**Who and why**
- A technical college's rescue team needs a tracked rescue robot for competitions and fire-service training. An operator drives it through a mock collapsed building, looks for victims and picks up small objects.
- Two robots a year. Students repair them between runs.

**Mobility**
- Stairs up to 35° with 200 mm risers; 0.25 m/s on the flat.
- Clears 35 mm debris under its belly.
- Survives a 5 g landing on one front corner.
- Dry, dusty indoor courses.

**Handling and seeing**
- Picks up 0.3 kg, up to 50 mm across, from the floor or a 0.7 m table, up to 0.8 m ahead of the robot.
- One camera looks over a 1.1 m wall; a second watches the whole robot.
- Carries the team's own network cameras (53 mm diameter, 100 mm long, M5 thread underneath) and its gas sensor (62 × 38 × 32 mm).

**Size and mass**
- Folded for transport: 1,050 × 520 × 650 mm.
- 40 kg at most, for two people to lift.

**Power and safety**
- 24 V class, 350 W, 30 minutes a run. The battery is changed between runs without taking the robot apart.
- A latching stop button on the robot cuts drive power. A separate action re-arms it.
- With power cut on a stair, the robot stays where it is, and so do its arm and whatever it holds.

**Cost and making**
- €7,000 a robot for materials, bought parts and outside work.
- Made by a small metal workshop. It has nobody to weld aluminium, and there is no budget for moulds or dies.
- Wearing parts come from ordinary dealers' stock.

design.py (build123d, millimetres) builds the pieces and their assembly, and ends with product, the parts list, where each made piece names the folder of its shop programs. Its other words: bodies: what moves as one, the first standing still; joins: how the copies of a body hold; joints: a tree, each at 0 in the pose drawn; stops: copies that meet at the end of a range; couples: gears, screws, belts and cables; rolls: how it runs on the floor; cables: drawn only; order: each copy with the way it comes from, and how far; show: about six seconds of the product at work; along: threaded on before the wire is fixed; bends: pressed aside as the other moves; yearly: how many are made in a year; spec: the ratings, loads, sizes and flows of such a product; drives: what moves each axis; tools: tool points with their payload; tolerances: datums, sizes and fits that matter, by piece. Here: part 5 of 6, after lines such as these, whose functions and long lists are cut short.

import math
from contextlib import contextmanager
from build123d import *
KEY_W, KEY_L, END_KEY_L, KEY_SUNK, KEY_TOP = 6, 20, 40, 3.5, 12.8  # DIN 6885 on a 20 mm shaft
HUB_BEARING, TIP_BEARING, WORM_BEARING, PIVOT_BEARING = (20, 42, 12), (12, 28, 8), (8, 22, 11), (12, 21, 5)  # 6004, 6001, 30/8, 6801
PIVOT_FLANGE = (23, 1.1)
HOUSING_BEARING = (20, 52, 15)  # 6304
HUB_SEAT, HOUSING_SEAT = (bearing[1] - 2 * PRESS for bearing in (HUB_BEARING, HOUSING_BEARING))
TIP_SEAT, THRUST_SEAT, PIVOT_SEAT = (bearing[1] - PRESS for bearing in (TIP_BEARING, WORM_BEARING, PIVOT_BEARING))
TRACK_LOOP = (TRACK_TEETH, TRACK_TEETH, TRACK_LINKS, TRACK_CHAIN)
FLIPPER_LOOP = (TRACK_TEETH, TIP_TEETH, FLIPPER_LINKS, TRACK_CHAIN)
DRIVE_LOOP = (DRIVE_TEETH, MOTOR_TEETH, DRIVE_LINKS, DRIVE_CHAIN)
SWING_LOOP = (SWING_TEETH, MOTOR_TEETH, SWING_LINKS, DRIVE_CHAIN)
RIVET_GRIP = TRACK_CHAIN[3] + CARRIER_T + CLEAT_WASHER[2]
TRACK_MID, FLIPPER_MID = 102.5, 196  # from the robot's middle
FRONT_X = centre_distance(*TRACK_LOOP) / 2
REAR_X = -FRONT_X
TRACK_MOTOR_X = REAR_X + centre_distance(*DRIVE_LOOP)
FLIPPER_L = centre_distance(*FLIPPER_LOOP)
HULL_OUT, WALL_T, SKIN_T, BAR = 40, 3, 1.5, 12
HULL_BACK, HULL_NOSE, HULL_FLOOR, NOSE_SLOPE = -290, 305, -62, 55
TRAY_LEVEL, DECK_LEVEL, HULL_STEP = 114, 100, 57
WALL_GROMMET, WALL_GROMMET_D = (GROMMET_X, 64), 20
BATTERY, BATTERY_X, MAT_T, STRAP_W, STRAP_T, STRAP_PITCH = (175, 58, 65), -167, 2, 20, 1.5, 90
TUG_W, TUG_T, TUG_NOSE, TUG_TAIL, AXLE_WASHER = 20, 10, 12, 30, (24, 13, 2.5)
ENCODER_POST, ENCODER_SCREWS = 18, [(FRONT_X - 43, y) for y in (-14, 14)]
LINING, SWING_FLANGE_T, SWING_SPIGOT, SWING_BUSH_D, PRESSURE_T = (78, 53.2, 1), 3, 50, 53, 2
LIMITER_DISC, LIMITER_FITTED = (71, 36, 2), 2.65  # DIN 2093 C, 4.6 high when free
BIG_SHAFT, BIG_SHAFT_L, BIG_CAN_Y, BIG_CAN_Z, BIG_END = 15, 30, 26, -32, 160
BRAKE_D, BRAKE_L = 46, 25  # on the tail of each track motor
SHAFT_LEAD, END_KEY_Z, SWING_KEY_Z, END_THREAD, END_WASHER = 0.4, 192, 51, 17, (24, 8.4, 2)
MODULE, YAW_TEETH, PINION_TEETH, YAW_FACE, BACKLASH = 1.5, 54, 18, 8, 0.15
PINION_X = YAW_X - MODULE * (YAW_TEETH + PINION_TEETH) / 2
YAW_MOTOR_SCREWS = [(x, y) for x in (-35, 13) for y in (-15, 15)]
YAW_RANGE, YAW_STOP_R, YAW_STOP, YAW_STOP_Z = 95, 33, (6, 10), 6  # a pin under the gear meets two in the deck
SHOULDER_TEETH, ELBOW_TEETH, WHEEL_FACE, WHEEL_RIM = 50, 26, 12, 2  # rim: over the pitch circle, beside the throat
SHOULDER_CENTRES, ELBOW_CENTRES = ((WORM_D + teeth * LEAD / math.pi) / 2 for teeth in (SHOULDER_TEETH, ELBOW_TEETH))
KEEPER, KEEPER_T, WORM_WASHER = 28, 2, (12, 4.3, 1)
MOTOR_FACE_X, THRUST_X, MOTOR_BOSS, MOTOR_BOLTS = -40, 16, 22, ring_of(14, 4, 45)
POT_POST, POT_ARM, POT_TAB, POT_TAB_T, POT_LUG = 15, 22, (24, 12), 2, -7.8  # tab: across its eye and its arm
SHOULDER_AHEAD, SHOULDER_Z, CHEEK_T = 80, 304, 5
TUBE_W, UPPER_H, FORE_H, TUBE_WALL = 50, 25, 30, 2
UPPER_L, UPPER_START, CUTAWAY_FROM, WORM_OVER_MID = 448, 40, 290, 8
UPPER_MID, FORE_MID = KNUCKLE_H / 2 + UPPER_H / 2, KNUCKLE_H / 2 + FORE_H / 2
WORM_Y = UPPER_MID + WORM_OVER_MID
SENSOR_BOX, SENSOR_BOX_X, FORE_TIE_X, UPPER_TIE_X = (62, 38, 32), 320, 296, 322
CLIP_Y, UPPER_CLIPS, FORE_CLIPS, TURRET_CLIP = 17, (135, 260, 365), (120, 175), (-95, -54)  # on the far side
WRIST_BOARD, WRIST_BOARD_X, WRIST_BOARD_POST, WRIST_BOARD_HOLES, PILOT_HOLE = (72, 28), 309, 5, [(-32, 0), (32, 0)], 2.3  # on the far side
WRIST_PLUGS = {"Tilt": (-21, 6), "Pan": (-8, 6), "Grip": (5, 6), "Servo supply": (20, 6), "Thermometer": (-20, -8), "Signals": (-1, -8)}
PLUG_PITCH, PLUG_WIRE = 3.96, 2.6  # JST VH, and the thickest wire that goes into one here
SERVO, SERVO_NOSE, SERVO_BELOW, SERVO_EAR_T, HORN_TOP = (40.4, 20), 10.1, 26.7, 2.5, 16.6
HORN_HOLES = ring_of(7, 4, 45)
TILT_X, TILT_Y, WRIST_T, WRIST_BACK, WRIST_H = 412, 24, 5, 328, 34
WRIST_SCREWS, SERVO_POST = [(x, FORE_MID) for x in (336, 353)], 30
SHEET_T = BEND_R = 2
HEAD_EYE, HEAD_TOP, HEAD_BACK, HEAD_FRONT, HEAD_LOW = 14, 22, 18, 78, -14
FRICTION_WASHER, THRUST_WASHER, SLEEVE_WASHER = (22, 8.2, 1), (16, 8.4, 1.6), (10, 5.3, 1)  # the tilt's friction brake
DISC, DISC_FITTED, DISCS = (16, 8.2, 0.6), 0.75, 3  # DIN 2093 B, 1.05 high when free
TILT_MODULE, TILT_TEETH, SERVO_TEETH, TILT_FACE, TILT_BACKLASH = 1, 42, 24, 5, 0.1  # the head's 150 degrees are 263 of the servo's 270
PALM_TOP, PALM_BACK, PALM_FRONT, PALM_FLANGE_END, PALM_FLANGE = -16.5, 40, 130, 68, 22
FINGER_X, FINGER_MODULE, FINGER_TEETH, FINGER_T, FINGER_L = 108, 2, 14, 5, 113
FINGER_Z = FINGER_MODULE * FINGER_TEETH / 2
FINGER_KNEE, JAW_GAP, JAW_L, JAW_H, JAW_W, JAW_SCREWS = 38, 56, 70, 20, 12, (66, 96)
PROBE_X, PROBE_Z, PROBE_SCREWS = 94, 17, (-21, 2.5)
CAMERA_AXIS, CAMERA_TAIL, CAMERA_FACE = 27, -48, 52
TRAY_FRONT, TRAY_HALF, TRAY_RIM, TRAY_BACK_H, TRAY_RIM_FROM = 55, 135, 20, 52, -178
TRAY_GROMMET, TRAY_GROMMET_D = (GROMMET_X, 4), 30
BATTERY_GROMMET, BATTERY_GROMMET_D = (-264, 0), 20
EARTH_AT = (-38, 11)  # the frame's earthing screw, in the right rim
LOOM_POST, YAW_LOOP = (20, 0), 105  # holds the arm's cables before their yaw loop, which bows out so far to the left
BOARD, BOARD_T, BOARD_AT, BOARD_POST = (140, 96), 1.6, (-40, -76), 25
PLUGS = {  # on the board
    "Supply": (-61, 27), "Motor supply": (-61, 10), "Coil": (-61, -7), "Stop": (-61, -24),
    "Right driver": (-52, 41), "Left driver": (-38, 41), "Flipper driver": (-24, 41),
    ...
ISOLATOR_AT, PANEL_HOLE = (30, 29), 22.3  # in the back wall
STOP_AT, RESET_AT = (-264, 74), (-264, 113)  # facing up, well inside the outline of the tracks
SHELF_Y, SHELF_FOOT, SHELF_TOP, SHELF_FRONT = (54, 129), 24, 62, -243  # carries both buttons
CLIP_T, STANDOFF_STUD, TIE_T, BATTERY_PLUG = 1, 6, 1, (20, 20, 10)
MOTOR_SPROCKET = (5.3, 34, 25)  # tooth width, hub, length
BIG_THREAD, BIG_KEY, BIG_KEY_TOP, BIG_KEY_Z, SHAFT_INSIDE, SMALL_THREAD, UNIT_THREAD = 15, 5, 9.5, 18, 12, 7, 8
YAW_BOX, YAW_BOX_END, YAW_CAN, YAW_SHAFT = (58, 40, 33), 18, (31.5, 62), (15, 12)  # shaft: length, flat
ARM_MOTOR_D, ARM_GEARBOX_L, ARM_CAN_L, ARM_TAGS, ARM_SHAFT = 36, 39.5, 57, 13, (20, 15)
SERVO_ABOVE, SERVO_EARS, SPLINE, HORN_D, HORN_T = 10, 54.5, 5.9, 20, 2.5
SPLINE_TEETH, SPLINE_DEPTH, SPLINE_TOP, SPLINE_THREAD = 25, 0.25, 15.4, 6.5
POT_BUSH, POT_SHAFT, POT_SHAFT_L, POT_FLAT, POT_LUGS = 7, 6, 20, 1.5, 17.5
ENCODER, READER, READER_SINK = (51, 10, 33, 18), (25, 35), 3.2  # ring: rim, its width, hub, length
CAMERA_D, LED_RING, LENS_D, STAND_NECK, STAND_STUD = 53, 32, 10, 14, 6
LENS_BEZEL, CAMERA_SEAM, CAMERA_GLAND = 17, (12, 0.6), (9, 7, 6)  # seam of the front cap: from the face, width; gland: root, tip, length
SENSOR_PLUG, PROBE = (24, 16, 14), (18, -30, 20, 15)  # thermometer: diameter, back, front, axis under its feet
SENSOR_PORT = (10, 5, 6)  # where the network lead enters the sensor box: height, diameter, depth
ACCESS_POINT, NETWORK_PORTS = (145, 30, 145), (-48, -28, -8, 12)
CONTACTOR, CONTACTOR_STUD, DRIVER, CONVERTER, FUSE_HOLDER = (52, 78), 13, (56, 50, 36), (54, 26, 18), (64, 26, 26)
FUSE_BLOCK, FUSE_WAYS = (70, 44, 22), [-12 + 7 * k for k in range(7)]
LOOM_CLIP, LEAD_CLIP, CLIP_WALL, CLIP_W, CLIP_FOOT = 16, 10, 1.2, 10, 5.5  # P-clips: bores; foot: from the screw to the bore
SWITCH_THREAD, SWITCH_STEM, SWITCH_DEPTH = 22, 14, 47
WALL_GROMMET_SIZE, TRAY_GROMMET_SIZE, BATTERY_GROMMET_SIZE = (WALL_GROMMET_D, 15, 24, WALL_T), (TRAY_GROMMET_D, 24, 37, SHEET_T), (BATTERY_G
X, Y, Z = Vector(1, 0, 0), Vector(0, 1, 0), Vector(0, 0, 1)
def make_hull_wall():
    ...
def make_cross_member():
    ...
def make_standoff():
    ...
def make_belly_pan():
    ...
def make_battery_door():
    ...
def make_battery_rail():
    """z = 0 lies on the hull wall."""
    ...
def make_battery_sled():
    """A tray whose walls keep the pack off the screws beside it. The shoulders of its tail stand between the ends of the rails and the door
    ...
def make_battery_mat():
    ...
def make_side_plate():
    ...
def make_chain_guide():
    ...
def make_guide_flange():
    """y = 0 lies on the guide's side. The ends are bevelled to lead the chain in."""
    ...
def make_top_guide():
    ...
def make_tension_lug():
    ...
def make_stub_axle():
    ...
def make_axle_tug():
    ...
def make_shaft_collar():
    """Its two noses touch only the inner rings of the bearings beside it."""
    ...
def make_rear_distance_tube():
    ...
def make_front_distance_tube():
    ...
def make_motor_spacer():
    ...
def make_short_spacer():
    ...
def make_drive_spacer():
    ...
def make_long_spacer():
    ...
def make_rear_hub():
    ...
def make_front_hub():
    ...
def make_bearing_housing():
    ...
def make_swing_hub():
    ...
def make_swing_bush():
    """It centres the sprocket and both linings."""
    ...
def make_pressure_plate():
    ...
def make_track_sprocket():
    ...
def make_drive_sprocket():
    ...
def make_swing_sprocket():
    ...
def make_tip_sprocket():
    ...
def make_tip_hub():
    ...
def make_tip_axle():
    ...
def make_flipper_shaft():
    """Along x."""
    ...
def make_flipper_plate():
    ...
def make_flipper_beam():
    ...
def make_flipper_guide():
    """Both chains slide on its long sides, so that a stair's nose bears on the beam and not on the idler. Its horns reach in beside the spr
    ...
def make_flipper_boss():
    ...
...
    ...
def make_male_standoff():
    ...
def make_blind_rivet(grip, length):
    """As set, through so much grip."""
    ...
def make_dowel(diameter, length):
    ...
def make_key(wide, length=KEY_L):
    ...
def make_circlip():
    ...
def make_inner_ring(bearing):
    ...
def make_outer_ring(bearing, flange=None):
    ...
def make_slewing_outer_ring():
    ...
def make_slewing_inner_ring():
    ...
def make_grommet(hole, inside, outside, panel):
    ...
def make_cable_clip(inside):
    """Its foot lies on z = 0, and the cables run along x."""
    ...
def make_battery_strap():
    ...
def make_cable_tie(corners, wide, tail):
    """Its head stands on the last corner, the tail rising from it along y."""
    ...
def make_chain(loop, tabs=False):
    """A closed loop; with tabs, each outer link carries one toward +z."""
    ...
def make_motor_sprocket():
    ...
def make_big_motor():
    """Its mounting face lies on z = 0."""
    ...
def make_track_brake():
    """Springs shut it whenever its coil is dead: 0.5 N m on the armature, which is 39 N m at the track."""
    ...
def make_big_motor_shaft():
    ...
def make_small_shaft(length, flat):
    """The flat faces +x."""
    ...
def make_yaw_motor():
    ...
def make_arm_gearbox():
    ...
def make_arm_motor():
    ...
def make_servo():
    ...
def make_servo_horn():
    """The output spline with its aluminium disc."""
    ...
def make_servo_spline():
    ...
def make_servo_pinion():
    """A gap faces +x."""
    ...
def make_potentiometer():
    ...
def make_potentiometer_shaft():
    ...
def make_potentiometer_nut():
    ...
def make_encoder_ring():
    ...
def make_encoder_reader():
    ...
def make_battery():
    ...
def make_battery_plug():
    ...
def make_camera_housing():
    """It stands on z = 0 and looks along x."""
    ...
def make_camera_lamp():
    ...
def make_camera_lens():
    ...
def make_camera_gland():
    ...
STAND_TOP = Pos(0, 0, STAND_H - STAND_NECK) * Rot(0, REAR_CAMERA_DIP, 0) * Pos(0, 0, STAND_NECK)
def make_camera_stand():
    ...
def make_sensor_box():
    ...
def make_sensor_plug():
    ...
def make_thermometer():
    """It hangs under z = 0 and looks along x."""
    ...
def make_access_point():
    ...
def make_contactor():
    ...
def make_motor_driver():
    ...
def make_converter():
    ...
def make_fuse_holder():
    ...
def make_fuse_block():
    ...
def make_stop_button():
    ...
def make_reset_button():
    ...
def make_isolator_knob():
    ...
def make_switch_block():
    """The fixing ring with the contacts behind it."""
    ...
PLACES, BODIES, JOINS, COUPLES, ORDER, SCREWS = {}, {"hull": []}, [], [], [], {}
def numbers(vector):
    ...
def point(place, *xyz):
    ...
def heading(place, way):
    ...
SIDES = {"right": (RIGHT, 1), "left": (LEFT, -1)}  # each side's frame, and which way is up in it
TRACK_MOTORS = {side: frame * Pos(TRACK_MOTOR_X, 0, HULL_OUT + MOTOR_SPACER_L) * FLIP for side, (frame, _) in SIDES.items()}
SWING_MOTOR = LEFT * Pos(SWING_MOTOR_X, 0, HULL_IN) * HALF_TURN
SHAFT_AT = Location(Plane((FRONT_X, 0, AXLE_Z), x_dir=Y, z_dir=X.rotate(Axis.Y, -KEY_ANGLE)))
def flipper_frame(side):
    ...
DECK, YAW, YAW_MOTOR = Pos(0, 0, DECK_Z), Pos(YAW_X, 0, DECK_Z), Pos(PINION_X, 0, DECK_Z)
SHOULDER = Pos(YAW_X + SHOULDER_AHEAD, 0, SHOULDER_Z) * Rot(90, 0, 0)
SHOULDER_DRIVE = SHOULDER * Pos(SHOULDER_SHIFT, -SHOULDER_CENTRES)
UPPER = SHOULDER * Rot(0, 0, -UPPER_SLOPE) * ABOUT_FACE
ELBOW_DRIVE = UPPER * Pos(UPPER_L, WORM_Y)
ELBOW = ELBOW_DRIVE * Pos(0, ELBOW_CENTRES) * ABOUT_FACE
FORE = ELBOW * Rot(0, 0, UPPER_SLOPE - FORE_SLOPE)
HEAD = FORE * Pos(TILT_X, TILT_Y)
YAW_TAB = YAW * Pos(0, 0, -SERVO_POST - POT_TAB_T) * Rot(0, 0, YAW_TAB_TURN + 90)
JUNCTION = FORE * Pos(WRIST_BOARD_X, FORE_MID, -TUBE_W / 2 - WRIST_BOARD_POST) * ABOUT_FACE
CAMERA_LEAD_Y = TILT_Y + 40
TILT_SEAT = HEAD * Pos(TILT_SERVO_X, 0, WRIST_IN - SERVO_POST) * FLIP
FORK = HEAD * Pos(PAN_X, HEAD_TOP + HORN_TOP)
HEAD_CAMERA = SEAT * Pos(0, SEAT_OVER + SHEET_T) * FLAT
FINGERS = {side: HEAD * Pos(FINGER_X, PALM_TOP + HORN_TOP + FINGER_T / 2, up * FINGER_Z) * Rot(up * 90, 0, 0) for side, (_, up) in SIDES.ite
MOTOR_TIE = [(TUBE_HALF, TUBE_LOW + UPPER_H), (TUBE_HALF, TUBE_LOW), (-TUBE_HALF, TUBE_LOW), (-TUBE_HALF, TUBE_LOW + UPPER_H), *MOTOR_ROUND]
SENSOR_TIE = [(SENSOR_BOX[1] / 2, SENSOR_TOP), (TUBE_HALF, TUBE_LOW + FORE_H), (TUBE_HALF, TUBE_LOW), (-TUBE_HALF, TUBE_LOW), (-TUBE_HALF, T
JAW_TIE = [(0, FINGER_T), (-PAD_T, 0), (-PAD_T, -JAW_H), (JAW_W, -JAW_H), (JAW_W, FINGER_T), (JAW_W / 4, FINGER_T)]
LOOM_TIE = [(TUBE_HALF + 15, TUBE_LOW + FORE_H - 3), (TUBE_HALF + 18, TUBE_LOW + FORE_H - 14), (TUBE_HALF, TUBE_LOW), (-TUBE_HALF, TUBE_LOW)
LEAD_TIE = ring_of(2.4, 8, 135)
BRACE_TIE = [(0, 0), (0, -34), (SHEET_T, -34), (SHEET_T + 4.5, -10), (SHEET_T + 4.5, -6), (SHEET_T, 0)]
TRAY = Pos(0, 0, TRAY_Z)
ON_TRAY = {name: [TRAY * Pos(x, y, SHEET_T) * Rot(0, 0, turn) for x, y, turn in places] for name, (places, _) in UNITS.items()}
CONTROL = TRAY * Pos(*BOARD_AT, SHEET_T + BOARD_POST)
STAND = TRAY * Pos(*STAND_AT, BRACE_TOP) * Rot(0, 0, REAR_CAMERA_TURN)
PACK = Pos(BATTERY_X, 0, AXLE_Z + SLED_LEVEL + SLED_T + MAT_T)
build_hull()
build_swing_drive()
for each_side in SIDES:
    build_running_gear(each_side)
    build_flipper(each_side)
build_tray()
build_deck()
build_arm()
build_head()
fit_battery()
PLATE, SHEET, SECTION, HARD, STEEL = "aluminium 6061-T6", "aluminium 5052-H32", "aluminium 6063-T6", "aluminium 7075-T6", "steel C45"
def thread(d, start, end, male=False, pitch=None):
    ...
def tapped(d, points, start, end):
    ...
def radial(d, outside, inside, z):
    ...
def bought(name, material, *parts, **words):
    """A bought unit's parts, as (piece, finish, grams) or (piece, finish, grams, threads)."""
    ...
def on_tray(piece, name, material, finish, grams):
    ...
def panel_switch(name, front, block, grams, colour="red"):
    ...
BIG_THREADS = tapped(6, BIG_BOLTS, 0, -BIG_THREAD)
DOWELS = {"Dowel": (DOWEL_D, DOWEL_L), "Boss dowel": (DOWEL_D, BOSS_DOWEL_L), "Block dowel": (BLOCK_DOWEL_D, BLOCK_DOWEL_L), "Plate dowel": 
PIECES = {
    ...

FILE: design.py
    **bought("cable tie 3.6 x 200, nylon, 180 N", "pa66", ("Motor tie", "white plastic", 1), flexible=True),
    **bought("cable tie 4.8 x 250, nylon, 220 N", "pa66", ("Sensor tie", "white plastic", 1.7), flexible=True),
    **bought("cable tie 2.5 x 160, nylon, 80 N", "pa66", ("Jaw tie", "black plastic", 0.5), flexible=True),
    **bought("cable tie 2.5 x 120, nylon, 80 N", "pa66", ("Brace tie", "black plastic", 0.4), flexible=True),
    **bought("hook-and-loop strap 20 x 350", "nylon webbing", ("Battery strap", "black fabric", 6), flexible=True),
    **bought("roller chain 415 with A-1 tabs on the outer links, 110 links", "steel", ("Track chain", "blackened steel", 530)),
    **bought("roller chain 415 with A-1 tabs on the outer links, 60 links", "steel", ("Flipper chain", "blackened steel", 290)),
    **bought("roller chain 06B-1, 50 links", "steel", ("Drive chain", "blackened steel", 195)),
    **bought("roller chain 06B-1, 56 links", "steel", ("Swing chain", "blackened steel", 220)),
    **bought("sprocket 06B-1, 15 teeth, bore 15, keyway 5", STEEL, ("Motor sprocket", "steel", 168, radial(5, MOTOR_SPROCKET[1], BIG_SHAFT, MOTOR_SPROCKET[2] / 2))),
    **bought("worm gear motor 24 V 120 W, 70 rpm, 11 N m, shaft 15, Hall encoder, spring-applied brake 0.5 N m 24 V 7 W", "aluminium and steel",
             ("Track motor", "dark grey paint", 1250, BIG_THREADS), ("Track brake", "blackened steel", 250), ("Track motor shaft", "steel", 60)),
    **bought("worm gear motor 24 V 60 W, 12 rpm, 18 N m, shaft 15", "aluminium and steel", ("Flipper motor", "dark grey paint", 1250, BIG_THREADS), ("Flipper motor shaft", "steel", 60)),
    **bought("worm gear motor 24 V 10 rpm, 3.5 N m, 58 x 40, shaft 8 mm, self-locking", "zinc alloy", ("Yaw motor", "zinc", 395, tapped(4, YAW_MOTOR_SCREWS, 0, -SMALL_THREAD)), ("Yaw motor shaft", "steel", 10)),
    **bought("planetary gearbox 100 to 1 with DC motor, 36 mm, 24 V 1 A, 60 rpm, 3 N m", "steel and zinc",
             ("Arm gearbox", "blackened steel", 182, tapped(3, MOTOR_BOLTS, 0, -SMALL_THREAD)), ("Arm motor", "zinc steel", 215), ("Arm motor shaft", "steel", 11)),
    **bought("servo 40 x 20 with aluminium disc horn, 7.4 V, 270 deg, 4.4 N m and 3.3 A at stall", "pa6, glass-filled", ("Servo", "black plastic", 70), ("Servo horn", "aluminium", 4, tapped(3, HORN_HOLES, HORN_TOP, HORN_TOP - HORN_T))),
    **bought("servo 40 x 20 with bare 25-tooth spline, 7.4 V, 270 deg, 4.4 N m and 3.3 A at stall", "pa6, glass-filled",
             ("Tilt servo", "black plastic", 70), ("Servo spline", "steel", 1.2, tapped(3, [(0, 0)], SPLINE_TOP, SPLINE_TOP - SPLINE_THREAD))),
    **bought("steel pinion for a 25-tooth servo spline, module 1, 24 teeth", STEEL, ("Servo pinion", "steel", 15)),
    **bought("angle potentiometer 10k linear, 300 deg, 16 mm, flatted 6 mm shaft, M7 bush", "zinc steel", ("Potentiometer", "zinc steel", 6.5, [thread(POT_BUSH, (0, 0, 1), (0, 0, POT_BUSH), True, 0.75)]),
             ("Potentiometer shaft", "aluminium", 1.6), ("Potentiometer nut", "nickel", 0.8, [thread(POT_BUSH, (0, 0, 0), (0, 0, 2), False, 0.75)])),
    **bought("absolute magnetic ring encoder 5 V with PWM output, ring 51 with bore 20, and reader", "steel and zinc",
             ("Encoder ring", "blackened steel", 168, radial(4, ENCODER[2], HUB_BEARING[0], (ENCODER[1] + ENCODER[3]) / 2)), ("Encoder reader", "zinc", 32)),
    **bought("network bullet camera 12 V 3 W with infrared LEDs", "ABS",
             ("Camera housing", "white plastic", 120, tapped(5, [(0, 0)], 0, UNIT_THREAD)), ("Camera lamp", "#a8acb0 plastic", 3), ("Camera lens", "black plastic", 1), ("Camera gland", "black rubber", 0.4)),
    **bought("ball-head camera stand M5", "aluminium", ("Camera stand", "aluminium", 30, [*tapped(5, [(0, 0)], 0, UNIT_THREAD), thread(5, point(STAND_TOP, 0, 0, 0), point(STAND_TOP, 0, 0, STAND_STUD), True)])),
    **bought("carbon dioxide and sound sensor with two powered network ports, 12 V 1 W, cased", "ABS", ("Sensor box", "black plastic", 55), ("Sensor plug", "#1478dc plastic", 6)),
    **bought("infrared thermometer 5 V, tube 18", "aluminium", ("Thermometer", "black paint", 22, tapped(3, [(x, 0) for x in PROBE_SCREWS], 0, -SMALL_THREAD))),
    **bought("lithium-polymer battery 6S 22.2 V 10 Ah with protection board, thermistor and XT90 plug", "lithium cells in foil", ("Battery", "#1c3c78 plastic", 1350), ("Battery plug", "yellow plastic", 10)),
    **on_tray("Access point", "wireless access point 5 GHz with powered network ports and a serial port, 12 V 12 W", "ABS", "white plastic", 290),
    **on_tray("Contactor", "contactor 100 A, coil 24 V 4 W", "PA6", "black plastic", 300),
    **on_tray("Motor driver", "motor driver, H-bridge 24 V 30 A with adjustable current limit, on its heat sink", "aluminium", "#b42018 paint", 70),
    **on_tray("Converter", "step-down converter 24 V to 5 to 12 V, 10 A, potted, with fuse", "aluminium", "black paint", 50),
    **on_tray("Fuse holder", "fuse holder with 50 A strip fuse", "PA6", "black plastic", 45),
    **on_tray("Fuse block", "fuse block 32 V 100 A with two feed studs, seven blade fuses and a minus bar", "PA6", "black plastic", 110),
    **panel_switch("latching mushroom stop switch, 22 mm hole, 1 NC, 10 A", "Stop button", "Stop contacts", 30),
    **panel_switch("push button, 22 mm hole, 1 NO, 10 A", "Reset button", "Reset contacts", 20, "#1478dc"),
    **panel_switch("battery isolator switch 22 mm, 48 V 100 A", "Isolator knob", "Isolator contacts", 70),
}


def hinge(name, on, moves, place, way, limits=None, **words):
    return {"name": name, "type": "hinge", "on": on, "moves": moves, "at": point(place, 0, 0, 0), "axis": numbers(way), **({"range": limits} if limits else {}), **words}


def side_joints(side):
    frame, _ = SIDES[side]
    return [
        hinge(f"{side} track", "hull", f"{side} rear hub", frame * Pos(REAR_X, 0, TRACK_MID), Y),
        hinge(f"{side} motor", "hull", f"{side} motor shaft", TRACK_MOTORS[side], Y),
        hinge(f"{side} front hub", "hull", f"{side} front hub", frame * Pos(FRONT_X, 0, TRACK_MID), Y),
        hinge(f"{side} tip", "flippers", f"{side} tip", flipper_frame(side) * Pos(FLIPPER_L, 0, FLIPPER_MID), Y),
    ]


def drive(joint, by, rated, peak, speed, **words):
    return {"joint": joint, "by": by, "rated": rated, "peak": peak, "speed": speed, **words}


def gears(follows, driver, ratio, *between):
    return {"follows": follows, "drive": driver, "ratio": ratio, "between": list(between)}


HEAD_UP = heading(HEAD, Y)

# Cables


def run(body, frame, *corners, shift=(0, 0, 0), radius=40):
    """Straight lengths and round bends along the corners. In a bundle each cable keeps its shift from the middle."""
    corners, shift = [Vector(corner) for corner in corners], Vector(shift)
    ways = [(b - a).normalized() for a, b in zip(corners, corners[1:])]
    turns = [0, *(math.tan(math.radians(u.get_angle(v)) / 2) for u, v in zip(ways, ways[1:])), 0]
    room = [0.98 * (b - a).length / (s + t + 1e-6) for a, b, s, t in zip(corners, corners[1:], turns, turns[1:])]
    through = [(corners[0] + shift, ways[0])]
    for k, (u, v) in enumerate(zip(ways, ways[1:]), 1):
        lead = turns[k] * min(radius, room[k - 1], room[k])
        through.append((corners[k] - u * lead + shift, u))
        about, angle = Axis((0, 0, 0), u.cross(v)), u.get_angle(v)
        if angle > 60:
            through.append((corners[k] + (v - u).normalized() * lead * math.tan(math.radians(angle) / 4) + shift.rotate(about, angle / 2), (u + v).normalized()))
        shift = shift.rotate(about, angle)
        through.append((corners[k] + v * lead + shift, v))
    through.append((corners[-1] + shift, ways[-1]))
    kept = [(p, way) for k, (p, way) in enumerate(through) if k in (0, len(through) - 1) or min((p - through[n][0]).length for n in (k - 1, -1)) > 3]
    return [[body, point(frame, *p), heading(frame, way)] for p, way in kept]


def cable(d, colour, *runs):
    return {"d": d, "finish": f"{colour} plastic", "through": [place for each in runs for place in each]}


def fixed(*corners, radius=40):
    return run("hull", TRAY, *corners, radius=radius)


def over(start, end, height):
    """Up from one terminal, across, and down to another."""
    return start, (*start[:2], height), (*end[:2], height), end


def terminal(unit, k, *xyz):
    return tuple(point(TRAY.inverse() * ON_TRAY[unit][k], *xyz))


def driver_pin(k, x):
    return terminal("Motor driver", k, x, DRIVER[1] / 2 - 5, 2 * DRIVER[2] / 3)


def port(k):
    return terminal("Access point", 0, NETWORK_PORTS[k], 0, ACCESS_POINT[2] - 4)


def plug(name):
    return tuple(point(TRAY.inverse() * CONTROL, *PLUGS[name], BOARD_T))


def descent(start, height, dx, dy, depth):
    """From a terminal down through the tray's grommet."""
    return over(start, (TRAY_GROMMET[0] + dx, TRAY_GROMMET[1] + dy, depth), height)


def to_track_motor(side, start, height, shift, along, radius):
    """One of three leads in a bundle. Beyond the wall it turns down at once, passes a clip, and enters the side of the motor or its brake."""
    way, level, (x, y) = -SIDES[side][1], WALL_GROMMET[1] - TRAY_LEVEL, TRAY_GROMMET
    y, clip, shift = y + way * 6.5, way * (HULL_OUT + LEAD_CLIP / 2 + CLIP_WALL), (shift[0], way * shift[1], 0)
    axis = Vector(point(TRAY.inverse() * TRACK_MOTORS[side], along, BIG_CAN_Y, BIG_CAN_Z))
    corner = Vector(min(axis.X, TRACK_MOTOR_X + BIG_END), clip, -TRAY_LEVEL)
    return (fixed(*over(start, (x + shift[0], y + shift[1], 4), height)),
            run("hull", TRAY, (x, y, -6), (x, y, level), (x, way * 56, level), (x, clip, -TRAY_LEVEL), corner, axis + (corner - axis).normalized() * radius, shift=shift, radius=19))


def battery_lead(dx, dy, *corners):
    """From one pole of the pack's plug up through its grommet."""
    z = point(TRAY.inverse() * PACK, 0, 0, (BATTERY[2] + BATTERY_PLUG[2]) / 2)[2]
    x, y = BATTERY_GROMMET[0] + dx, BATTERY_GROMMET[1] + dy
    return fixed((x, y, z), (x, y, corners[0][2]), *corners)


def branch(k, colour, plus, minus, height, *corners, d=3.5):
    """Two leads from one way of the fuse block, by the same corners."""
    leads = []
    for each, y, end, beside in ((colour, -16, plus, 0), ("black", 16, minus, 4)):
        start = terminal("Fuse block", 0, FUSE_WAYS[k], y, FUSE_BLOCK[2])
        between = [(x + beside, y, z + beside) for x, y, z in corners]
        leads.append(cable(d, each, fixed(start, (*start[:2], height + beside), *between, (*end[:2], min([height + beside, *(z - 20 for *_, z in between[-1:])])), end)))
    return leads


CLIP_REACH, LOOM_OUT = LOOM_CLIP / 2 + CLIP_FOOT, LOOM_CLIP / 2 + CLIP_WALL
LOOM_Y, TURRET_LOOM = CLIP_Y + CLIP_REACH, TURRET_CLIP[1] + CLIP_REACH
ARM_SIDE, TURRET_SIDE, ELBOW_Y, CLEAR_OF_POT = TUBE_W / 2 + LOOM_OUT, TURRET_HALF + LOOM_OUT, WORM_Y + ELBOW_CENTRES, 68


def to_turret(up, out, *corners):
    """Through the clip on the tray and round the yaw loop. The four thin leads lie two by two in the clip.
    Each has over 380 between that clip and the turret's, of which the yaw takes 345 at its stop."""
    x = LOOM_POST[0] + CLIP_REACH - (math.copysign(4.8, out) if out else 0)
    z = SHEET_T + SERVO_POST + LOOM_OUT + (up or math.copysign(1.6, abs(out) - 5))
    loop = [(x, 36 + out / 2, z), (56 - out, YAW_LOOP + out, 80 + up), (118 + out, YAW_LOOP + out, 118 + up), (122 + out, TURRET_SIDE + out, 120 + up), (156, TURRET_SIDE + out, 112 + up)]
    return fixed(*corners, (x, -30, z), *loop, radius=26)


def from_board(name, height):
    x, y, z = plug(name)
    return (x, y, z), (x, y, height)


def along_turret(up, out):
    return run("turret", SHOULDER, (-150, -15, -TURRET_SIDE), (-135, TURRET_LOOM, -TURRET_SIDE), (-55, TURRET_LOOM, -TURRET_SIDE), (-30, TURRET_LOOM, -CLEAR_OF_POT), (6, TURRET_LOOM, -CLEAR_OF_POT), (0, 0, -CLEAR_OF_POT),
               shift=(0.87 * up, 0.49 * up, -out), radius=22)


def along_upper_arm(up, out, *corners):
    return run("upper arm", UPPER, (90, LOOM_Y + up, ARM_SIDE + out + 8), (112, LOOM_Y + up, ARM_SIDE + out), *corners)


def to_forearm(up, *corners):
    y, z = LOOM_Y + up, CLEAR_OF_POT + up / 2
    return (along_turret(up, 0),
            along_upper_arm(up, 0, (385, y, ARM_SIDE), (412, y - 4, z), (UPPER_L + 4 - up, y - 4, z), (UPPER_L - up, ELBOW_Y, z)),
            run("forearm", FORE, (80, y, -ARM_SIDE - 8), (100, y, -ARM_SIDE), (198, y, -ARM_SIDE), *corners))


def wrist_plug(name, frame, pin=0):
    """So many pins from the plug's middle."""
    x, y = WRIST_PLUGS[name]
    return tuple(point(frame.inverse() * JUNCTION, x + pin * PLUG_PITCH, y, BOARD_T))


def to_wrist_board(name, out):
    """The last corners of a lead that comes along the forearm."""
    x, y, z = wrist_plug(name, FORE)
    return (224, y, -ARM_SIDE - 4), (x - 34, y, z - out), (x, y, z - out), (x, y, z)


def from_wrist_board(name, pin, x, y, *corners):
    """Out of a plug, and over the forearm in front of the sensor box, at x and y from the tilt axis."""
    start = wrist_plug(name, HEAD, pin)
    return run("forearm", HEAD, start, (*start[:2], -52), (x, y, -52), (x, y, -4), *corners)


BOX_BACK, BOX_FRONT, BOX_Y = SENSOR_BOX_X - SENSOR_BOX[0] / 2, SENSOR_BOX_X + SENSOR_BOX[0] / 2 - TILT_X, FORE_MID + FORE_H / 2
PLUG_Y = BOX_Y + SENSOR_PORT[0]
MOTOR_END = MOTOR_FACE_X - ARM_GEARBOX_L - ARM_CAN_L - 4
SHOULDER_POT, ELBOW_POT = (half + POT_POST + POT_TAB_T + 3 for half in (TURRET_HALF, TUBE_W / 2 + CHEEK_T))
PLUS_STUD, LOAD_STUD = (terminal("Contactor", 0, x, 0, CONTACTOR[1] - 5) for x in (CONTACTOR_STUD, -CONTACTOR_STUD))
FUSE_IN, FUSED = (terminal("Fuse holder", 0, x, y, FUSE_HOLDER[2]) for x, y in ((22, -3), (-22, 8)))
MINUS_BAR, LIVE_FEED, SWITCHED_FEED = (terminal("Fuse block", 0, x, y, FUSE_BLOCK[2]) for x, y in ((-30, 0), (-22, 12), (-22, -14)))
ISOLATOR_IN, ISOLATOR_OUT = ((HULL_BACK + SWITCH_DEPTH - 10, ISOLATOR_AT[0] + dy, ISOLATOR_AT[1] + 12) for dy in (-7, 7))
STOP_OUT, RESET_OUT = (STOP_AT[0] - 8, STOP_AT[1] - 12, SHELF_TOP - 36), (RESET_AT[0] + 12, RESET_AT[1], SHELF_TOP - 24)
RADIO_IN, RADIO_OUT, SERVO_IN, SERVO_OUT = (terminal("Converter", k, x, 0, CONVERTER[2] - 3) for k in range(2) for x in (-20, 20))
RADIO_RETURN, SERVO_RETURN = (terminal("Converter", k, -20, 10, CONVERTER[2] - 3) for k in range(2))
REAR_TAIL, HEAD_TAIL = (point(frame.inverse() * camera, CAMERA_TAIL - CAMERA_GLAND[2], 0, CAMERA_AXIS) for frame, camera in ((TRAY, STAND * STAND_TOP), (HEAD, HEAD_CAMERA)))
CABLES = [
    # Power
    cable(5, "red", battery_lead(-3, -3, (*FUSE_IN[:2], 62), FUSE_IN)),
    cable(5, "black", battery_lead(3, 3, (-243, 20, 52), (-243, MINUS_BAR[1], 52), (*MINUS_BAR[:2], 52), MINUS_BAR)),
    cable(5, "red", fixed(*over(FUSED, ISOLATOR_IN, 70))),
    cable(5, "red", fixed(ISOLATOR_OUT, (*ISOLATOR_OUT[:2], 76), (-241, 61, 76), (*LIVE_FEED[:2], 76), LIVE_FEED)),
    cable(5, "red", fixed(LIVE_FEED, (*LIVE_FEED[:2], 92), (-185, 62, 98), (*PLUS_STUD[:2], 100), PLUS_STUD)),
    cable(5, "orange", fixed(*over(LOAD_STUD, SWITCHED_FEED, 106))),
    *branch(0, "red", plug("Supply"), plug("Supply"), 72, d=PLUG_WIRE),
    *branch(1, "red", RADIO_IN, RADIO_RETURN, 84, (-180, 50, 86), (-172, -80, 94), (-198, -104, 64)),
    *branch(2, "orange", plug("Motor supply"), plug("Motor supply"), 80, d=PLUG_WIRE),
    *branch(3, "red", driver_pin(0, -16), driver_pin(0, -8), 62),
    *branch(4, "red", driver_pin(1, 16), driver_pin(1, 8), 50),
    *branch(5, "red", driver_pin(2, 16), driver_pin(2, 8), 56),
    *branch(6, "red", SERVO_IN, SERVO_RETURN, 48),
    cable(3, "#14806e", fixed((EARTH_AT[0], 5 - TRAY_HALF, EARTH_AT[1]), (EARTH_AT[0], -100, EARTH_AT[1]), (-104, 20, EARTH_AT[1]), (-110, 20, 46), (*driver_pin(0, -8)[:2], 46), driver_pin(0, -8))),
    cable(4, "white", fixed(RADIO_OUT, (*RADIO_OUT[:2], 42), (-170, -146, 40), (-100, -142, 28), (-66, -142, 66), (-88, -142, 116), (-140, -128.8, 146), (-196, -128.8, 146), (-196, -90, 146), (-206, -76, 176), (*port(0)[:2], 176), port(0))),
    # Stop circuit
    cable(3.5, "white", fixed(STOP_OUT, (STOP_OUT[0], 49, STOP_OUT[2]), (STOP_OUT[0], 49, 84), (-252, -84, 100), (-244, -112, 112), (-190, -150, 140), (-232, -146, 80), (-180, -142, 46), (-152, -142, 38), (-130, -120, 48), (*plug("Stop")[:2], 54), plug("Stop"))),
    cable(3, "yellow", fixed(*over(terminal("Contactor", 0, 6, -17, CONTACTOR[1] - 12), plug("Coil"), 84))),
    cable(3, "white", fixed(RESET_OUT, (-236, *RESET_OUT[1:]), (-236, RESET_OUT[1], 96), (-170, 40, 92), (*plug("Reset")[:2], 88), plug("Reset"))),
    # Tracks, flippers and yaw
    *[lead for side, k, x in (("right", 0, 16), ("left", 1, -16)) for lead in (
        cable(5.5, "black", *to_track_motor(side, driver_pin(k, x), 50 + 8 * k, (0, -1.9), BIG_END - 24, 30)),
        cable(3, "grey", *to_track_motor(side, plug(f"{side.title()} encoder"), 48 + 2 * k, (-1.7, 2.3), BIG_END - 7, 25)),
        cable(3, "yellow", *to_track_motor(side, plug(f"{side.title()} brake"), 58 + 4 * k, (1.7, 2.3), BIG_END + BRAKE_L / 2, BRAKE_D / 2)))],
    cable(5.5, "black", fixed(*descent(driver_pin(2, -16), 52, -8, 0, BIG_CAN_Y + 30 - TRAY_LEVEL))),
    *[cable(2.5, "orange", fixed(*over(driver_pin(k, 4), plug(f"{name} driver"), 60 + 4 * k))) for k, name in enumerate(("Right", "Left", "Flipper"))],
    cable(3, "grey", fixed(*descent(plug("Flipper encoder"), 46, 8, -5, -34), (80, -17, -56), (FRONT_X - 38, -14, -56), (FRONT_X - 38, -14, READER[1] / 2 - TRAY_LEVEL))),
    cable(3, "red", fixed(*descent(plug("Yaw motor"), 47, 8.5, 3, -40), (72, 3, -40), (80, 3, -31), (PINION_X + YAW_BOX_END - YAW_BOX[0] - YAW_CAN[1], 3, -31))),
    cable(3, "white", fixed(*descent(plug("Yaw angle"), 47, 8.5, -1, -40), (90, -28, -46), *(point(TRAY.inverse() * YAW_TAB, 0, y, -3) for y in (40, POT_LUGS)))),
    # Network
    cable(4.5, "#1478dc", fixed(port(3), (*port(3)[:2], 172), (-180, -22, 192), (-125, -25, 184), (-98, -30, 92), (*plug("Radio")[:2], 64), plug("Radio"))),
    cable(4.5, "black", fixed(port(1), (*port(1)[:2], 172), (-300, -70, 150), (-350, -122, 128), (-385, -124, 170), (-320, -126, 190), (-275, -156, 150), (-236, -146, 176), (-326, -140, 230), (-290, -134, 266), REAR_TAIL)),

    cable(4.5, "#1478dc", to_turret(-4.8, 0, port(2), (*port(2)[:2], 176), (-170, -60, 168), (-150, 20, 90), (10, -70, 80)), *to_forearm(-4.8, (212, 70, -30), (236, 72, -4), (248, PLUG_Y, 0), (BOX_BACK + SENSOR_PORT[2], PLUG_Y, 0))),
    # Arm
    cable(3, "red", to_turret(0, -8, *from_board("Shoulder motor", 50)), run("turret", SHOULDER_DRIVE, (-160, 30, -26), (-160, 0, -ARM_TAGS), (MOTOR_END, 0, -ARM_TAGS))),
    cable(3, "white", to_turret(0, 8, *from_board("Shoulder angle", 56)), run("turret", SHOULDER, (-148, -8, -46), (-120, -4, -SHOULDER_POT), (-40, 13, -SHOULDER_POT), (-7, 13, -SHOULDER_POT))),
    cable(3, "red", to_turret(0, -4.2, *from_board("Elbow motor", 53)), along_turret(0, -4.2),
          along_upper_arm(0, -4.2, (272, LOOM_Y, ARM_SIDE - 4.2), (284, 41, 28), (298, 40, 11), (UPPER_L + MOTOR_END + 4, 39, 11))),
    cable(3, "white", to_turret(0, 4.2, *from_board("Elbow angle", 60)), along_turret(0, 4.2),
          along_upper_arm(0, 4.2, (380, LOOM_Y, ARM_SIDE + 4.2), (412, ELBOW_Y + 13, ELBOW_POT), (UPPER_L - 7, ELBOW_Y + 13, ELBOW_POT))),
    cable(4, "black", to_turret(-0.4, 0, *from_board("Head", 64)), *to_forearm(-0.4, *to_wrist_board("Signals", 24))),
    cable(2 * PLUG_WIRE, "black", to_turret(4.5, 0, SERVO_OUT, (*SERVO_OUT[:2], 84), (24, -66, 84), (30, -66, 46)), *to_forearm(4.5, *to_wrist_board("Servo supply", 24))),
    # Head
    *[cable(2.5, colour, from_wrist_board("Tilt", pin, -46 - beside, 30, (-27, 30, 4 + beside), (-27, SERVO[1] / 2, 4 + beside))) for colour, pin, beside in (("red", 0, -1.4), ("black", 1, 1.4))],
    *[cable(2.5, colour, from_wrist_board("Pan", pin, -54, 34 + beside, (-44, 34 + beside, 14), (-22, 28 + beside, 40), (0, 14 + beside, 42)),
            run("head", HEAD, (24 + beside, beside, 40), (36 + beside, -30, 34), (32 + beside, -28, 4), (32 + beside, HEAD_TOP - SERVO_BELOW, 4))) for colour, pin, beside in (("#14806e", 0, 0), ("black", 1, 2.8))],
    *[cable(2.5, colour, from_wrist_board("Grip", pin, -57, 29 - below, (-48, 28 - below, 14), (-26 - below, 14 - below, 42), (-6 - below, -8 - below, 45)),
            run("head", HEAD, (16, -26 - below, 41), (40, -40 - below, -14), (FINGER_X + SERVO_NOSE - SERVO[0], -38 - below, -FINGER_Z))) for colour, pin, below in (("red", 0, 0), ("black", 1, 2.6))],
    cable(3.5, "black", from_wrist_board("Thermometer", 0, -52, 21, (-50, 22, 26), (-32, 10, 38), (-14, -12, 39)),
          run("head", HEAD, (24, -36, 36), (44, -35, PROBE_Z), (PROBE_X + PROBE[1], PALM_TOP - SHEET_T - PROBE[3], PROBE_Z))),
    # The camera's free loop has slack for full tilt and full pan together
    cable(4.5, "black", run("forearm", HEAD, (BOX_FRONT, CAMERA_LEAD_Y - TILT_Y, 0), (-34, CAMERA_LEAD_Y - TILT_Y, 0)),
          run("head", HEAD, (-12, 62, 0), (-12, 74, 0), (-48, 90, -20), (-68, 122, -28), (-38, 138, -12), (-20, 118, -5)),
          run("camera", HEAD, (6, HEAD_TAIL[1] + 1, 0), HEAD_TAIL)),
]


def copies(piece, shape):
    return [place * shape for place in PLACES[piece]]


if __name__ == "__main__":
    assembly = Compound(children=[
        *copies("Hull wall", make_hull_wall()),  # Hull wall
        *copies("Wall grommet", make_grommet(*WALL_GROMMET_SIZE)),  # Wall grommet
        *copies("Lead clip", make_cable_clip(LEAD_CLIP)),  # Lead clip
        *copies("Battery rail", make_battery_rail()),  # Battery rail
        *copies("Deck block", make_deck_block()),  # Deck block
        *copies("Bearing housing", make_bearing_housing()),  # Bearing housing
        *copies("Hub bearing inner ring", make_inner_ring(HUB_BEARING)),  # Hub bearing inner ring
        *copies("Hub bearing outer ring", make_outer_ring(HUB_BEARING)),  # Hub bearing outer ring
        *copies("Housing bearing inner ring", make_inner_ring(HOUSING_BEARING)),  # Housing bearing inner ring
        *copies("Housing bearing outer ring", make_outer_ring(HOUSING_BEARING)),  # Housing bearing outer ring
        *copies("Standoff", make_standoff()),  # Standoff
        *copies("Chain guide", make_chain_guide()),  # Chain guide
        *copies("Guide flange", make_guide_flange()),  # Guide flange
        *copies("Top guide", make_top_guide()),  # Top guide
        *copies("Stub axle", make_stub_axle()),  # Stub axle
        *copies("Axle tug", make_axle_tug()),  # Axle tug
        *copies("Tension lug", make_tension_lug()),  # Tension lug
        *copies("Motor spacer", make_motor_spacer()),  # Motor spacer
        *copies("Track motor", make_big_motor()),  # Track motor
        *copies("Track brake", make_track_brake()),  # Track brake
        *copies("Track motor shaft", make_big_motor_shaft()),  # Track motor shaft
        *copies("Motor key", make_key(BIG_KEY)),  # Motor key
        *copies("Motor sprocket", make_motor_sprocket()),  # Motor sprocket
        *copies("Flipper motor", make_big_motor()),  # Flipper motor
        *copies("Flipper motor shaft", make_big_motor_shaft()),  # Flipper motor shaft
        *copies("Cross member", make_cross_member()),  # Cross member
        *copies("Flipper shaft", make_flipper_shaft()),  # Flipper shaft
        *copies("Encoder ring", make_encoder_ring()),  # Encoder ring
        *copies("Reader post", make_ring(6, 3, ENCODER_POST)),  # Reader post
        *copies("Encoder reader", make_encoder_reader()),  # Encoder reader
        *copies("Belly pan", make_belly_pan()),  # Belly pan
        *copies("Battery mat", make_battery_mat()),  # Battery mat
        *copies("Shaft collar", make_shaft_collar()),  # Shaft collar
        *copies("Shaft key", make_key(KEY_W)),  # Shaft key
        *copies("Swing hub", make_swing_hub()),  # Swing hub
        *copies("Swing bush", make_swing_bush()),  # Swing bush
        *copies("Lining", make_ring(*LINING)),  # Lining
        *copies("Pressure plate", make_pressure_plate()),  # Pressure plate
        *copies("Limiter spring", make_disc_spring(LIMITER_DISC, LIMITER_FITTED)),  # Limiter spring
        *copies("Lock ring", make_lock_ring()),  # Lock ring
        *copies("Swing sprocket", make_swing_sprocket()),  # Swing sprocket
        *copies("Swing chain", make_chain(SWING_LOOP)),  # Swing chain
        *copies("Rear hub", make_rear_hub()),  # Rear hub
        *copies("Rear distance tube", make_rear_distance_tube()),  # Rear distance tube
        *copies("Track sprocket", make_track_sprocket()),  # Track sprocket
        *copies("Short spacer", make_short_spacer()),  # Short spacer
        *copies("Drive spacer", make_drive_spacer()),  # Drive spacer
        *copies("Drive sprocket", make_drive_sprocket()),  # Drive sprocket
        *copies("Front hub", make_front_hub()),  # Front hub
        *copies("Front distance tube", make_front_distance_tube()),  # Front distance tube
        *copies("Hub stud", make_hub_stud()),  # Hub stud
        *copies("Track chain", make_chain(TRACK_LOOP, tabs=True)),  # Track chain
        *copies("Track carrier", make_track_carrier()),  # Track carrier
        *copies("Green cleat", make_green_cleat()),  # Green cleat
        *copies("Cleat washer", make_cleat_washer()),  # Cleat washer
        *copies("Cleat rivet", make_blind_rivet(RIVET_GRIP, 10)),  # Cleat rivet
        *copies("Drive chain", make_chain(DRIVE_LOOP)),  # Drive chain
        *copies("Side plate", make_side_plate()),  # Side plate
        *copies("Long spacer", make_long_spacer()),  # Long spacer
        *copies("Flipper plate", make_flipper_plate()),  # Flipper plate
        *copies("Flipper boss", make_flipper_boss()),  # Flipper boss
        *copies("Flipper key", make_key(KEY_W, END_KEY_L)),  # Flipper key
        *copies("Boss dowel", make_dowel(*DOWELS["Boss dowel"])),  # Boss dowel
        *copies("Flipper beam", make_flipper_beam()),  # Flipper beam
        *copies("Flipper guide", make_flipper_guide()),  # Flipper guide
        *copies("End washer", make_ring(*END_WASHER)),  # End washer
        *copies("Tensioner", make_tensioner()),  # Tensioner
        *copies("Tip axle", make_tip_axle()),  # Tip axle
        *copies("Tip hub", make_tip_hub()),  # Tip hub
        *copies("Tip bearing inner ring", make_inner_ring(TIP_BEARING)),  # Tip bearing inner ring
        *copies("Tip bearing outer ring", make_outer_ring(TIP_BEARING)),  # Tip bearing outer ring
        *copies("Tip sprocket", make_tip_sprocket()),  # Tip sprocket
        *copies("Circlip", make_circlip()),  # Circlip
        *copies("Flipper chain", make_chain(FLIPPER_LOOP, tabs=True)),  # Flipper chain
        *copies("Flipper carrier", make_flipper_carrier()),  # Flipper carrier
        *copies("Blue cleat", make_blue_cleat()),  # Blue cleat
        *copies("Tray", make_tray()),  # Tray
        *copies("Tray grommet", make_grommet(*TRAY_GROMMET_SIZE)),  # Tray grommet
        *copies("Battery grommet", make_grommet(*BATTERY_GROMMET_SIZE)),  # Battery grommet
        *copies("Access point", make_access_point()),  # Access point
        *copies("Contactor", make_contactor()),  # Contactor
        *copies("Motor driver", make_motor_driver()),  # Motor driver
        *copies("Converter", make_converter()),  # Converter
        *copies("Fuse holder", make_fuse_holder()),  # Fuse holder
        *copies("Fuse block", make_fuse_block()),  # Fuse block
        *copies("Board post", make_ring(6, 3, BOARD_POST)),  # Board post
        *copies("Control board", make_control_board()),  # Control board
        *copies("Long post", make_ring(8, 4, SERVO_POST)),  # Long post
        *copies("Cable clip", make_cable_clip(LOOM_CLIP)),  # Cable clip
        *copies("Mast", make_mast()),  # Mast
        *copies("Mast brace", make_mast_brace()),  # Mast brace
        *copies("Camera stand", make_camera_stand()),  # Camera stand
        *copies("Brace tie", make_cable_tie(BRACE_TIE, 2.5, 12)),  # Brace tie
        *copies("Sheet rivet", make_blind_rivet(2 * SHEET_T, 8)),  # Sheet rivet
        *copies("Camera housing", make_camera_housing()),  # Camera housing
        *copies("Camera lamp", make_camera_lamp()),  # Camera lamp
        *copies("Camera lens", make_camera_lens()),  # Camera lens
        *copies("Camera gland", make_camera_gland()),  # Camera gland
        *copies("Stop contacts", make_switch_block()),  # Stop contacts
        *copies("Stop button", make_stop_button()),  # Stop button
        *copies("Reset contacts", make_switch_block()),  # Reset contacts
        *copies("Reset button", make_reset_button()),  # Reset button
        *copies("Switch shelf", make_switch_shelf()),  # Switch shelf
        *copies("Isolator contacts", make_switch_block()),  # Isolator contacts
        *copies("Isolator knob", make_isolator_knob()),  # Isolator knob
        *copies("Deck", make_deck()),  # Deck
        *copies("Slewing outer ring", make_slewing_outer_ring()),  # Slewing outer ring
        *copies("Slewing inner ring", make_slewing_inner_ring()),  # Slewing inner ring
        *copies("Yaw motor", make_yaw_motor()),  # Yaw motor
        *copies("Yaw motor shaft", make_small_shaft(*YAW_SHAFT)),  # Yaw motor shaft
        *copies("Yaw pinion", make_yaw_pinion()),  # Yaw pinion
        *copies("Yaw gear", make_yaw_gear()),  # Yaw gear
        *copies("Stop pin", make_dowel(*DOWELS["Stop pin"])),  # Stop pin
        *copies("Yaw tab", make_yaw_tab()),  # Yaw tab
        *copies("Turret base", make_turret_base()),  # Turret base
        *copies("Turret cheek", make_turret_cheek()),  # Turret cheek
        *copies("Pivot bearing inner ring", make_inner_ring(PIVOT_BEARING)),  # Pivot bearing inner ring
        *copies("Pivot bearing outer ring", make_outer_ring(PIVOT_BEARING, PIVOT_FLANGE)),  # Pivot bearing outer ring
        *copies("Motor plate", make_motor_plate()),  # Motor plate
        *copies("Steady bearing inner ring", make_inner_ring(PIVOT_BEARING)),  # Steady bearing inner ring
        *copies("Steady bearing outer ring", make_outer_ring(PIVOT_BEARING)),  # Steady bearing outer ring
        *copies("Arm gearbox", make_arm_gearbox()),  # Arm gearbox
        *copies("Arm motor", make_arm_motor()),  # Arm motor
        *copies("Arm motor shaft", make_small_shaft(*ARM_SHAFT)),  # Arm motor shaft
        *copies("Worm", make_worm()),  # Worm
        *copies("Thrust plate", make_thrust_plate()),  # Thrust plate
        *copies("Worm bearing inner ring", make_inner_ring(WORM_BEARING)),  # Worm bearing inner ring
        *copies("Worm bearing outer ring", make_outer_ring(WORM_BEARING)),  # Worm bearing outer ring
        *copies("Bearing keeper", make_bearing_keeper()),  # Bearing keeper
        *copies("Worm washer", make_ring(*WORM_WASHER)),  # Worm washer
        *copies("Block dowel", make_dowel(*DOWELS["Block dowel"])),  # Block dowel
        *copies("Plate dowel", make_dowel(*DOWELS["Plate dowel"])),  # Plate dowel
        *copies("Shoulder rest", make_shoulder_rest()),  # Shoulder rest
        *copies("Turret cover", make_turret_cover()),  # Turret cover
        *copies("Upper arm", make_upper_arm()),  # Upper arm
        *copies("Nut block", make_nut_block()),  # Nut block
        *copies("Knuckle", make_knuckle()),  # Knuckle
        *copies("Shoulder wheel", make_shoulder_wheel()),  # Shoulder wheel
        *copies("Dowel", make_dowel(*DOWELS["Dowel"])),  # Dowel
        *copies("Elbow plate", make_elbow_plate()),  # Elbow plate
        *copies("Elbow rest", make_elbow_rest()),  # Elbow rest
        *copies("Motor tie", make_cable_tie(MOTOR_TIE, 3.6, 6)),  # Motor tie
        *copies("Shoulder pin", make_shoulder_pin()),  # Shoulder pin
        *copies("Potentiometer post", make_male_standoff()),  # Potentiometer post
        *copies("Potentiometer tab", make_potentiometer_tab()),  # Potentiometer tab
        *copies("Potentiometer", make_potentiometer()),  # Potentiometer
        *copies("Potentiometer shaft", make_potentiometer_shaft()),  # Potentiometer shaft
        *copies("Potentiometer nut", make_potentiometer_nut()),  # Potentiometer nut
        *copies("Forearm", make_forearm()),  # Forearm
        *copies("Elbow knuckle", make_elbow_knuckle()),  # Elbow knuckle
        *copies("Elbow wheel", make_elbow_wheel()),  # Elbow wheel
        *copies("Sensor box", make_sensor_box()),  # Sensor box
        *copies("Sensor plug", make_sensor_plug()),  # Sensor plug
        *copies("Sensor tie", make_cable_tie(SENSOR_TIE, 4.8, 12)),  # Sensor tie
        *copies("Loom tie", make_cable_tie(LOOM_TIE, 2.5, 45)),  # Loom tie
        *copies("Lead tie", make_cable_tie(LEAD_TIE, 2.5, 22)),  # Lead tie
        *copies("Board spacer", make_ring(6, 3.2, WRIST_BOARD_POST)),  # Board spacer
        *copies("Wrist board", make_wrist_board()),  # Wrist board
        *copies("Tapping screw", make_tapping_screw()),  # Tapping screw
        *copies("Wrist plate", make_wrist_plate()),  # Wrist plate
        *copies("Tilt axle", make_tilt_axle()),  # Tilt axle
        *copies("Tilt servo", make_servo()),  # Tilt servo
        *copies("Servo spline", make_servo_spline()),  # Servo spline
        *copies("Servo pinion", make_servo_pinion()),  # Servo pinion
        *copies("Tilt stay", make_tilt_stay()),  # Tilt stay
        *copies("Tilt gear", make_tilt_gear()),  # Tilt gear
        *copies("Tilt bush", make_tilt_bush()),  # Tilt bush
        *copies("Servo", make_servo()),  # Servo
        *copies("Servo horn", make_servo_horn()),  # Servo horn
        *copies("Elbow pin", make_elbow_pin()),  # Elbow pin
        *copies("Head frame", make_head_frame()),  # Head frame
        *copies("Tilt sleeve", make_tilt_sleeve()),  # Tilt sleeve
        *copies("Friction washer", make_ring(*FRICTION_WASHER)),  # Friction washer
        *copies("Disc spring", make_disc_spring(DISC, DISC_FITTED)),  # Disc spring
        *copies("Nut plate", make_nut_plate()),  # Nut plate
        *copies("Palm", make_palm()),  # Palm
        *copies("Finger post", make_finger_post()),  # Finger post
        *copies("Thermometer", make_thermometer()),  # Thermometer
        *copies("Driven finger", make_driven_finger()),  # Driven finger
        *copies("Jaw", make_jaw()),  # Jaw
        *copies("Upper jaw pad", make_jaw_pad()),  # Upper jaw pad
        *copies("Lower jaw pad", make_jaw_pad()),  # Lower jaw pad
        *copies("Jaw tie", make_cable_tie(JAW_TIE, 2.5, 66)),  # Jaw tie
        *copies("Idle finger", make_idle_finger()),  # Idle finger
        *copies("Palm cover", make_palm_cover()),  # Palm cover
        *copies("Camera fork", make_camera_fork()),  # Camera fork
        *copies("Camera seat", make_camera_seat()),  # Camera seat
        *copies("Battery sled", make_battery_sled()),  # Battery sled
        *copies("Battery", make_battery()),  # Battery
        *copies("Battery plug", make_battery_plug()),  # Battery plug
        *copies("Battery strap", make_battery_strap()),  # Battery strap
        *copies("Battery door", make_battery_door()),  # Battery door
        *copies("Thumb screw", make_thumb_screw()),  # Thumb screw
        *copies("Washer M5", make_ring(*SLEEVE_WASHER)),  # Washer M5
        *copies("Washer M8", make_ring(*THRUST_WASHER)),  # Washer M8
        *copies("Washer M12", make_ring(*AXLE_WASHER)),  # Washer M12
        *copies("Nut M12", make_nut(12)),  # Nut M12
        *copies("Nut M4", make_nut(4)),  # Nut M4
        *copies("Lock nut M3", make_lock_nut(3)),  # Lock nut M3
        *copies("Lock nut M5", make_lock_nut(5)),  # Lock nut M5
        *copies("Button screw M3x6", make_button_screw(3, 6)),  # Button screw M3x6
        *copies("Button screw M3x8", make_button_screw(3, 8)),  # Button screw M3x8
        *copies("Button screw M3x12", make_button_screw(3, 12)),  # Button screw M3x12
        *copies("Button screw M4x6", make_button_screw(4, 6)),  # Button screw M4x6
        *copies("Button screw M4x8", make_button_screw(4, 8)),  # Button screw M4x8
        *copies("Button screw M4x10", make_button_screw(4, 10)),  # Button screw M4x10
        *copies("Button screw M4x12", make_button_screw(4, 12)),  # Button screw M4x12
        *copies("Button screw M5x8", make_button_screw(5, 8)),  # Button screw M5x8
        *copies("Button screw M5x10", make_button_screw(5, 10)),  # Button screw M5x10
        *copies("Button screw M5x12", make_button_screw(5, 12)),  # Button screw M5x12
        *copies("Button screw M5x16", make_button_screw(5, 16)),  # Button screw M5x16
        *copies("Button screw M5x20", make_button_screw(5, 20)),  # Button screw M5x20
        *copies("Button screw M5x30", make_button_screw(5, 30)),  # Button screw M5x30
        *copies("Button screw M5x35", make_button_screw(5, 35)),  # Button screw M5x35
        *copies("Button screw M6x16", make_button_screw(6, 16)),  # Button screw M6x16
        *copies("Button screw M6x50", make_button_screw(6, 50)),  # Button screw M6x50
        *copies("Button screw M8x16", make_button_screw(8, 16)),  # Button screw M8x16
        *copies("Cap screw M3x14", make_cap_screw(3, 14)),  # Cap screw M3x14
        *copies("Cap screw M3x16", make_cap_screw(3, 16)),  # Cap screw M3x16
        *copies("Cap screw M3x40", make_cap_screw(3, 40)),  # Cap screw M3x40
        *copies("Cap screw M5x25", make_cap_screw(5, 25)),  # Cap screw M5x25
        *copies("Countersunk screw M4x12", make_countersunk_screw(4, 12)),  # Countersunk screw M4x12
        *copies("Countersunk screw M4x20", make_countersunk_screw(4, 20)),  # Countersunk screw M4x20
        *copies("Countersunk screw M5x14", make_countersunk_screw(5, 14)),  # Countersunk screw M5x14
        *copies("Set screw M3x5", make_set_screw(3, 5)),  # Set screw M3x5
        *copies("Set screw M4x5", make_set_screw(4, 5)),  # Set screw M4x5
        *copies("Set screw M4x6", make_set_screw(4, 6)),  # Set screw M4x6
        *copies("Set screw M5x6", make_set_screw(5, 6)),  # Set screw M5x6
        *copies("Set screw M5x8", make_set_screw(5, 8)),  # Set screw M5x8
    ])

product = {
    "name": "Tracked rescue robot",
    "yearly": 2,
    "pieces": PIECES,
    "bodies": BODIES,
    "joins": JOINS,
    # Each dowelled set is first screwed together bare, the worm's plates at their centre distance on two mandrels, and its dowel holes are drilled and reamed through all its pieces.
    # The outer piece's holes are eased to the dowel's size in the same set-up. The set is then marked, parted and cleaned.
    "tolerances": {"together": [["Flipper boss", "Flipper beam"], ["Turret base", "Turret cheek"], ["Motor plate", "Turret cheek"], ["Thrust plate", "Turret cheek"],
                                ["Motor plate", "Upper arm"], ["Thrust plate", "Upper arm"], ["Thrust plate", "Elbow plate"], ["Upper arm", "Elbow plate"]]},
    "joints": [
        hinge("flippers", "hull", "flippers", SHAFT_AT, Y, [-100, 170]),
        hinge("flipper motor", "hull", "flipper motor shaft", SWING_MOTOR, Y),
        *side_joints("right"),
        *side_joints("left"),
        # The controller opens the elbow before yaw, shoulder or tilt leave the folded pose
        # Folding, it lowers both links onto their rests, and then turns each worm back by half its play
        hinge("yaw", "hull", "turret", YAW, Z, [-YAW_RANGE, YAW_RANGE]),
        hinge("yaw pinion", "hull", "yaw pinion", YAW_MOTOR, Z),
        hinge("shoulder", "turret", "upper arm", SHOULDER, Y, [0, 150]),
        hinge("shoulder worm", "turret", "shoulder worm", SHOULDER_DRIVE, heading(SHOULDER_DRIVE, X)),
        hinge("elbow", "upper arm", "forearm", ELBOW, -Y, [0, 170]),
        hinge("elbow worm", "upper arm", "elbow worm", ELBOW_DRIVE, heading(ELBOW_DRIVE, X)),
        hinge("tilt", "forearm", "head", HEAD, Y, [-60, 90], after={"elbow": 40}),  # further up, the camera would meet the sensor box
        hinge("tilt pinion", "forearm", "tilt pinion", TILT_SEAT, Y),
        hinge("pan", "head", "camera", FORK, HEAD_UP, [-90, 90]),
        hinge("grip", "head", "left finger", FINGERS["left"], HEAD_UP, [-16, 35]),
        hinge("idle finger", "head", "right finger", FINGERS["right"], HEAD_UP, [-35, 16]),
    ],
    "stops": [
        *({"joint": "yaw", "at": way * YAW_RANGE, "between": ["Stop pin-3", f"Stop pin-{k}"]} for k, way in ((1, -1), (2, 1))),
        {"joint": "shoulder", "at": 0, "between": ["Shoulder rest-1", "Knuckle-1"]},
        {"joint": "elbow", "at": 0, "between": ["Elbow rest-1", "Forearm-1"]},
    ],
    "bends": [["Lead tie-1", "Camera housing-2"]],
    "couples": [
        *COUPLES,
        gears("yaw pinion", "yaw", -YAW_TEETH / PINION_TEETH, "Yaw pinion-1", "Yaw gear-1"),
        gears("shoulder worm", "shoulder", SHOULDER_TEETH, "Worm-1", "Shoulder wheel-1"),
        gears("elbow worm", "elbow", ELBOW_TEETH, "Worm-2", "Elbow wheel-1"),
        gears("tilt pinion", "tilt", -TILT_TEETH / SERVO_TEETH, "Servo pinion-1", "Tilt gear-1"),
        gears("idle finger", "grip", -1, "Idle finger-1", "Driven finger-1"),
    ],
    "drives": [
        drive("right track", ["Track motor-1", "Track motor shaft-1"], 17, 40, 233, brake=True),
        drive("left track", ["Track motor-2", "Track motor shaft-2"], 17, 40, 233, brake=True),
        drive("flippers", ["Flipper motor-1", "Flipper motor shaft-1"], 50, 90, 24),
        drive("yaw", ["Yaw motor-1", "Yaw motor shaft-1"], 9, 18, 20),
        drive("shoulder", ["Arm gearbox-1", "Arm motor shaft-1"], 35, 60, 7),
        drive("elbow", ["Arm gearbox-2", "Arm motor shaft-2"], 17, 30, 13),
        drive("tilt", ["Tilt servo-1", "Servo spline-1"], 2.5, 7.3, 45),
        drive("pan", ["Servo-1", "Servo horn-1"], 1.5, 4.4, 60),
        drive("grip", ["Servo-2", "Servo horn-2"], 1.5, 4.4, 60),
    ],
    "tools": [{"on": "Palm-1", "at": point(HEAD, FINGER_X + FINGER_L - JAW_L / 2, -JAW_H / 2, 0), "payload_kg": 0.3}],
    "rolls": {"along": [1, 0, 0], "wheels": []},  # it runs on its tracks, and no wheel meets the floor
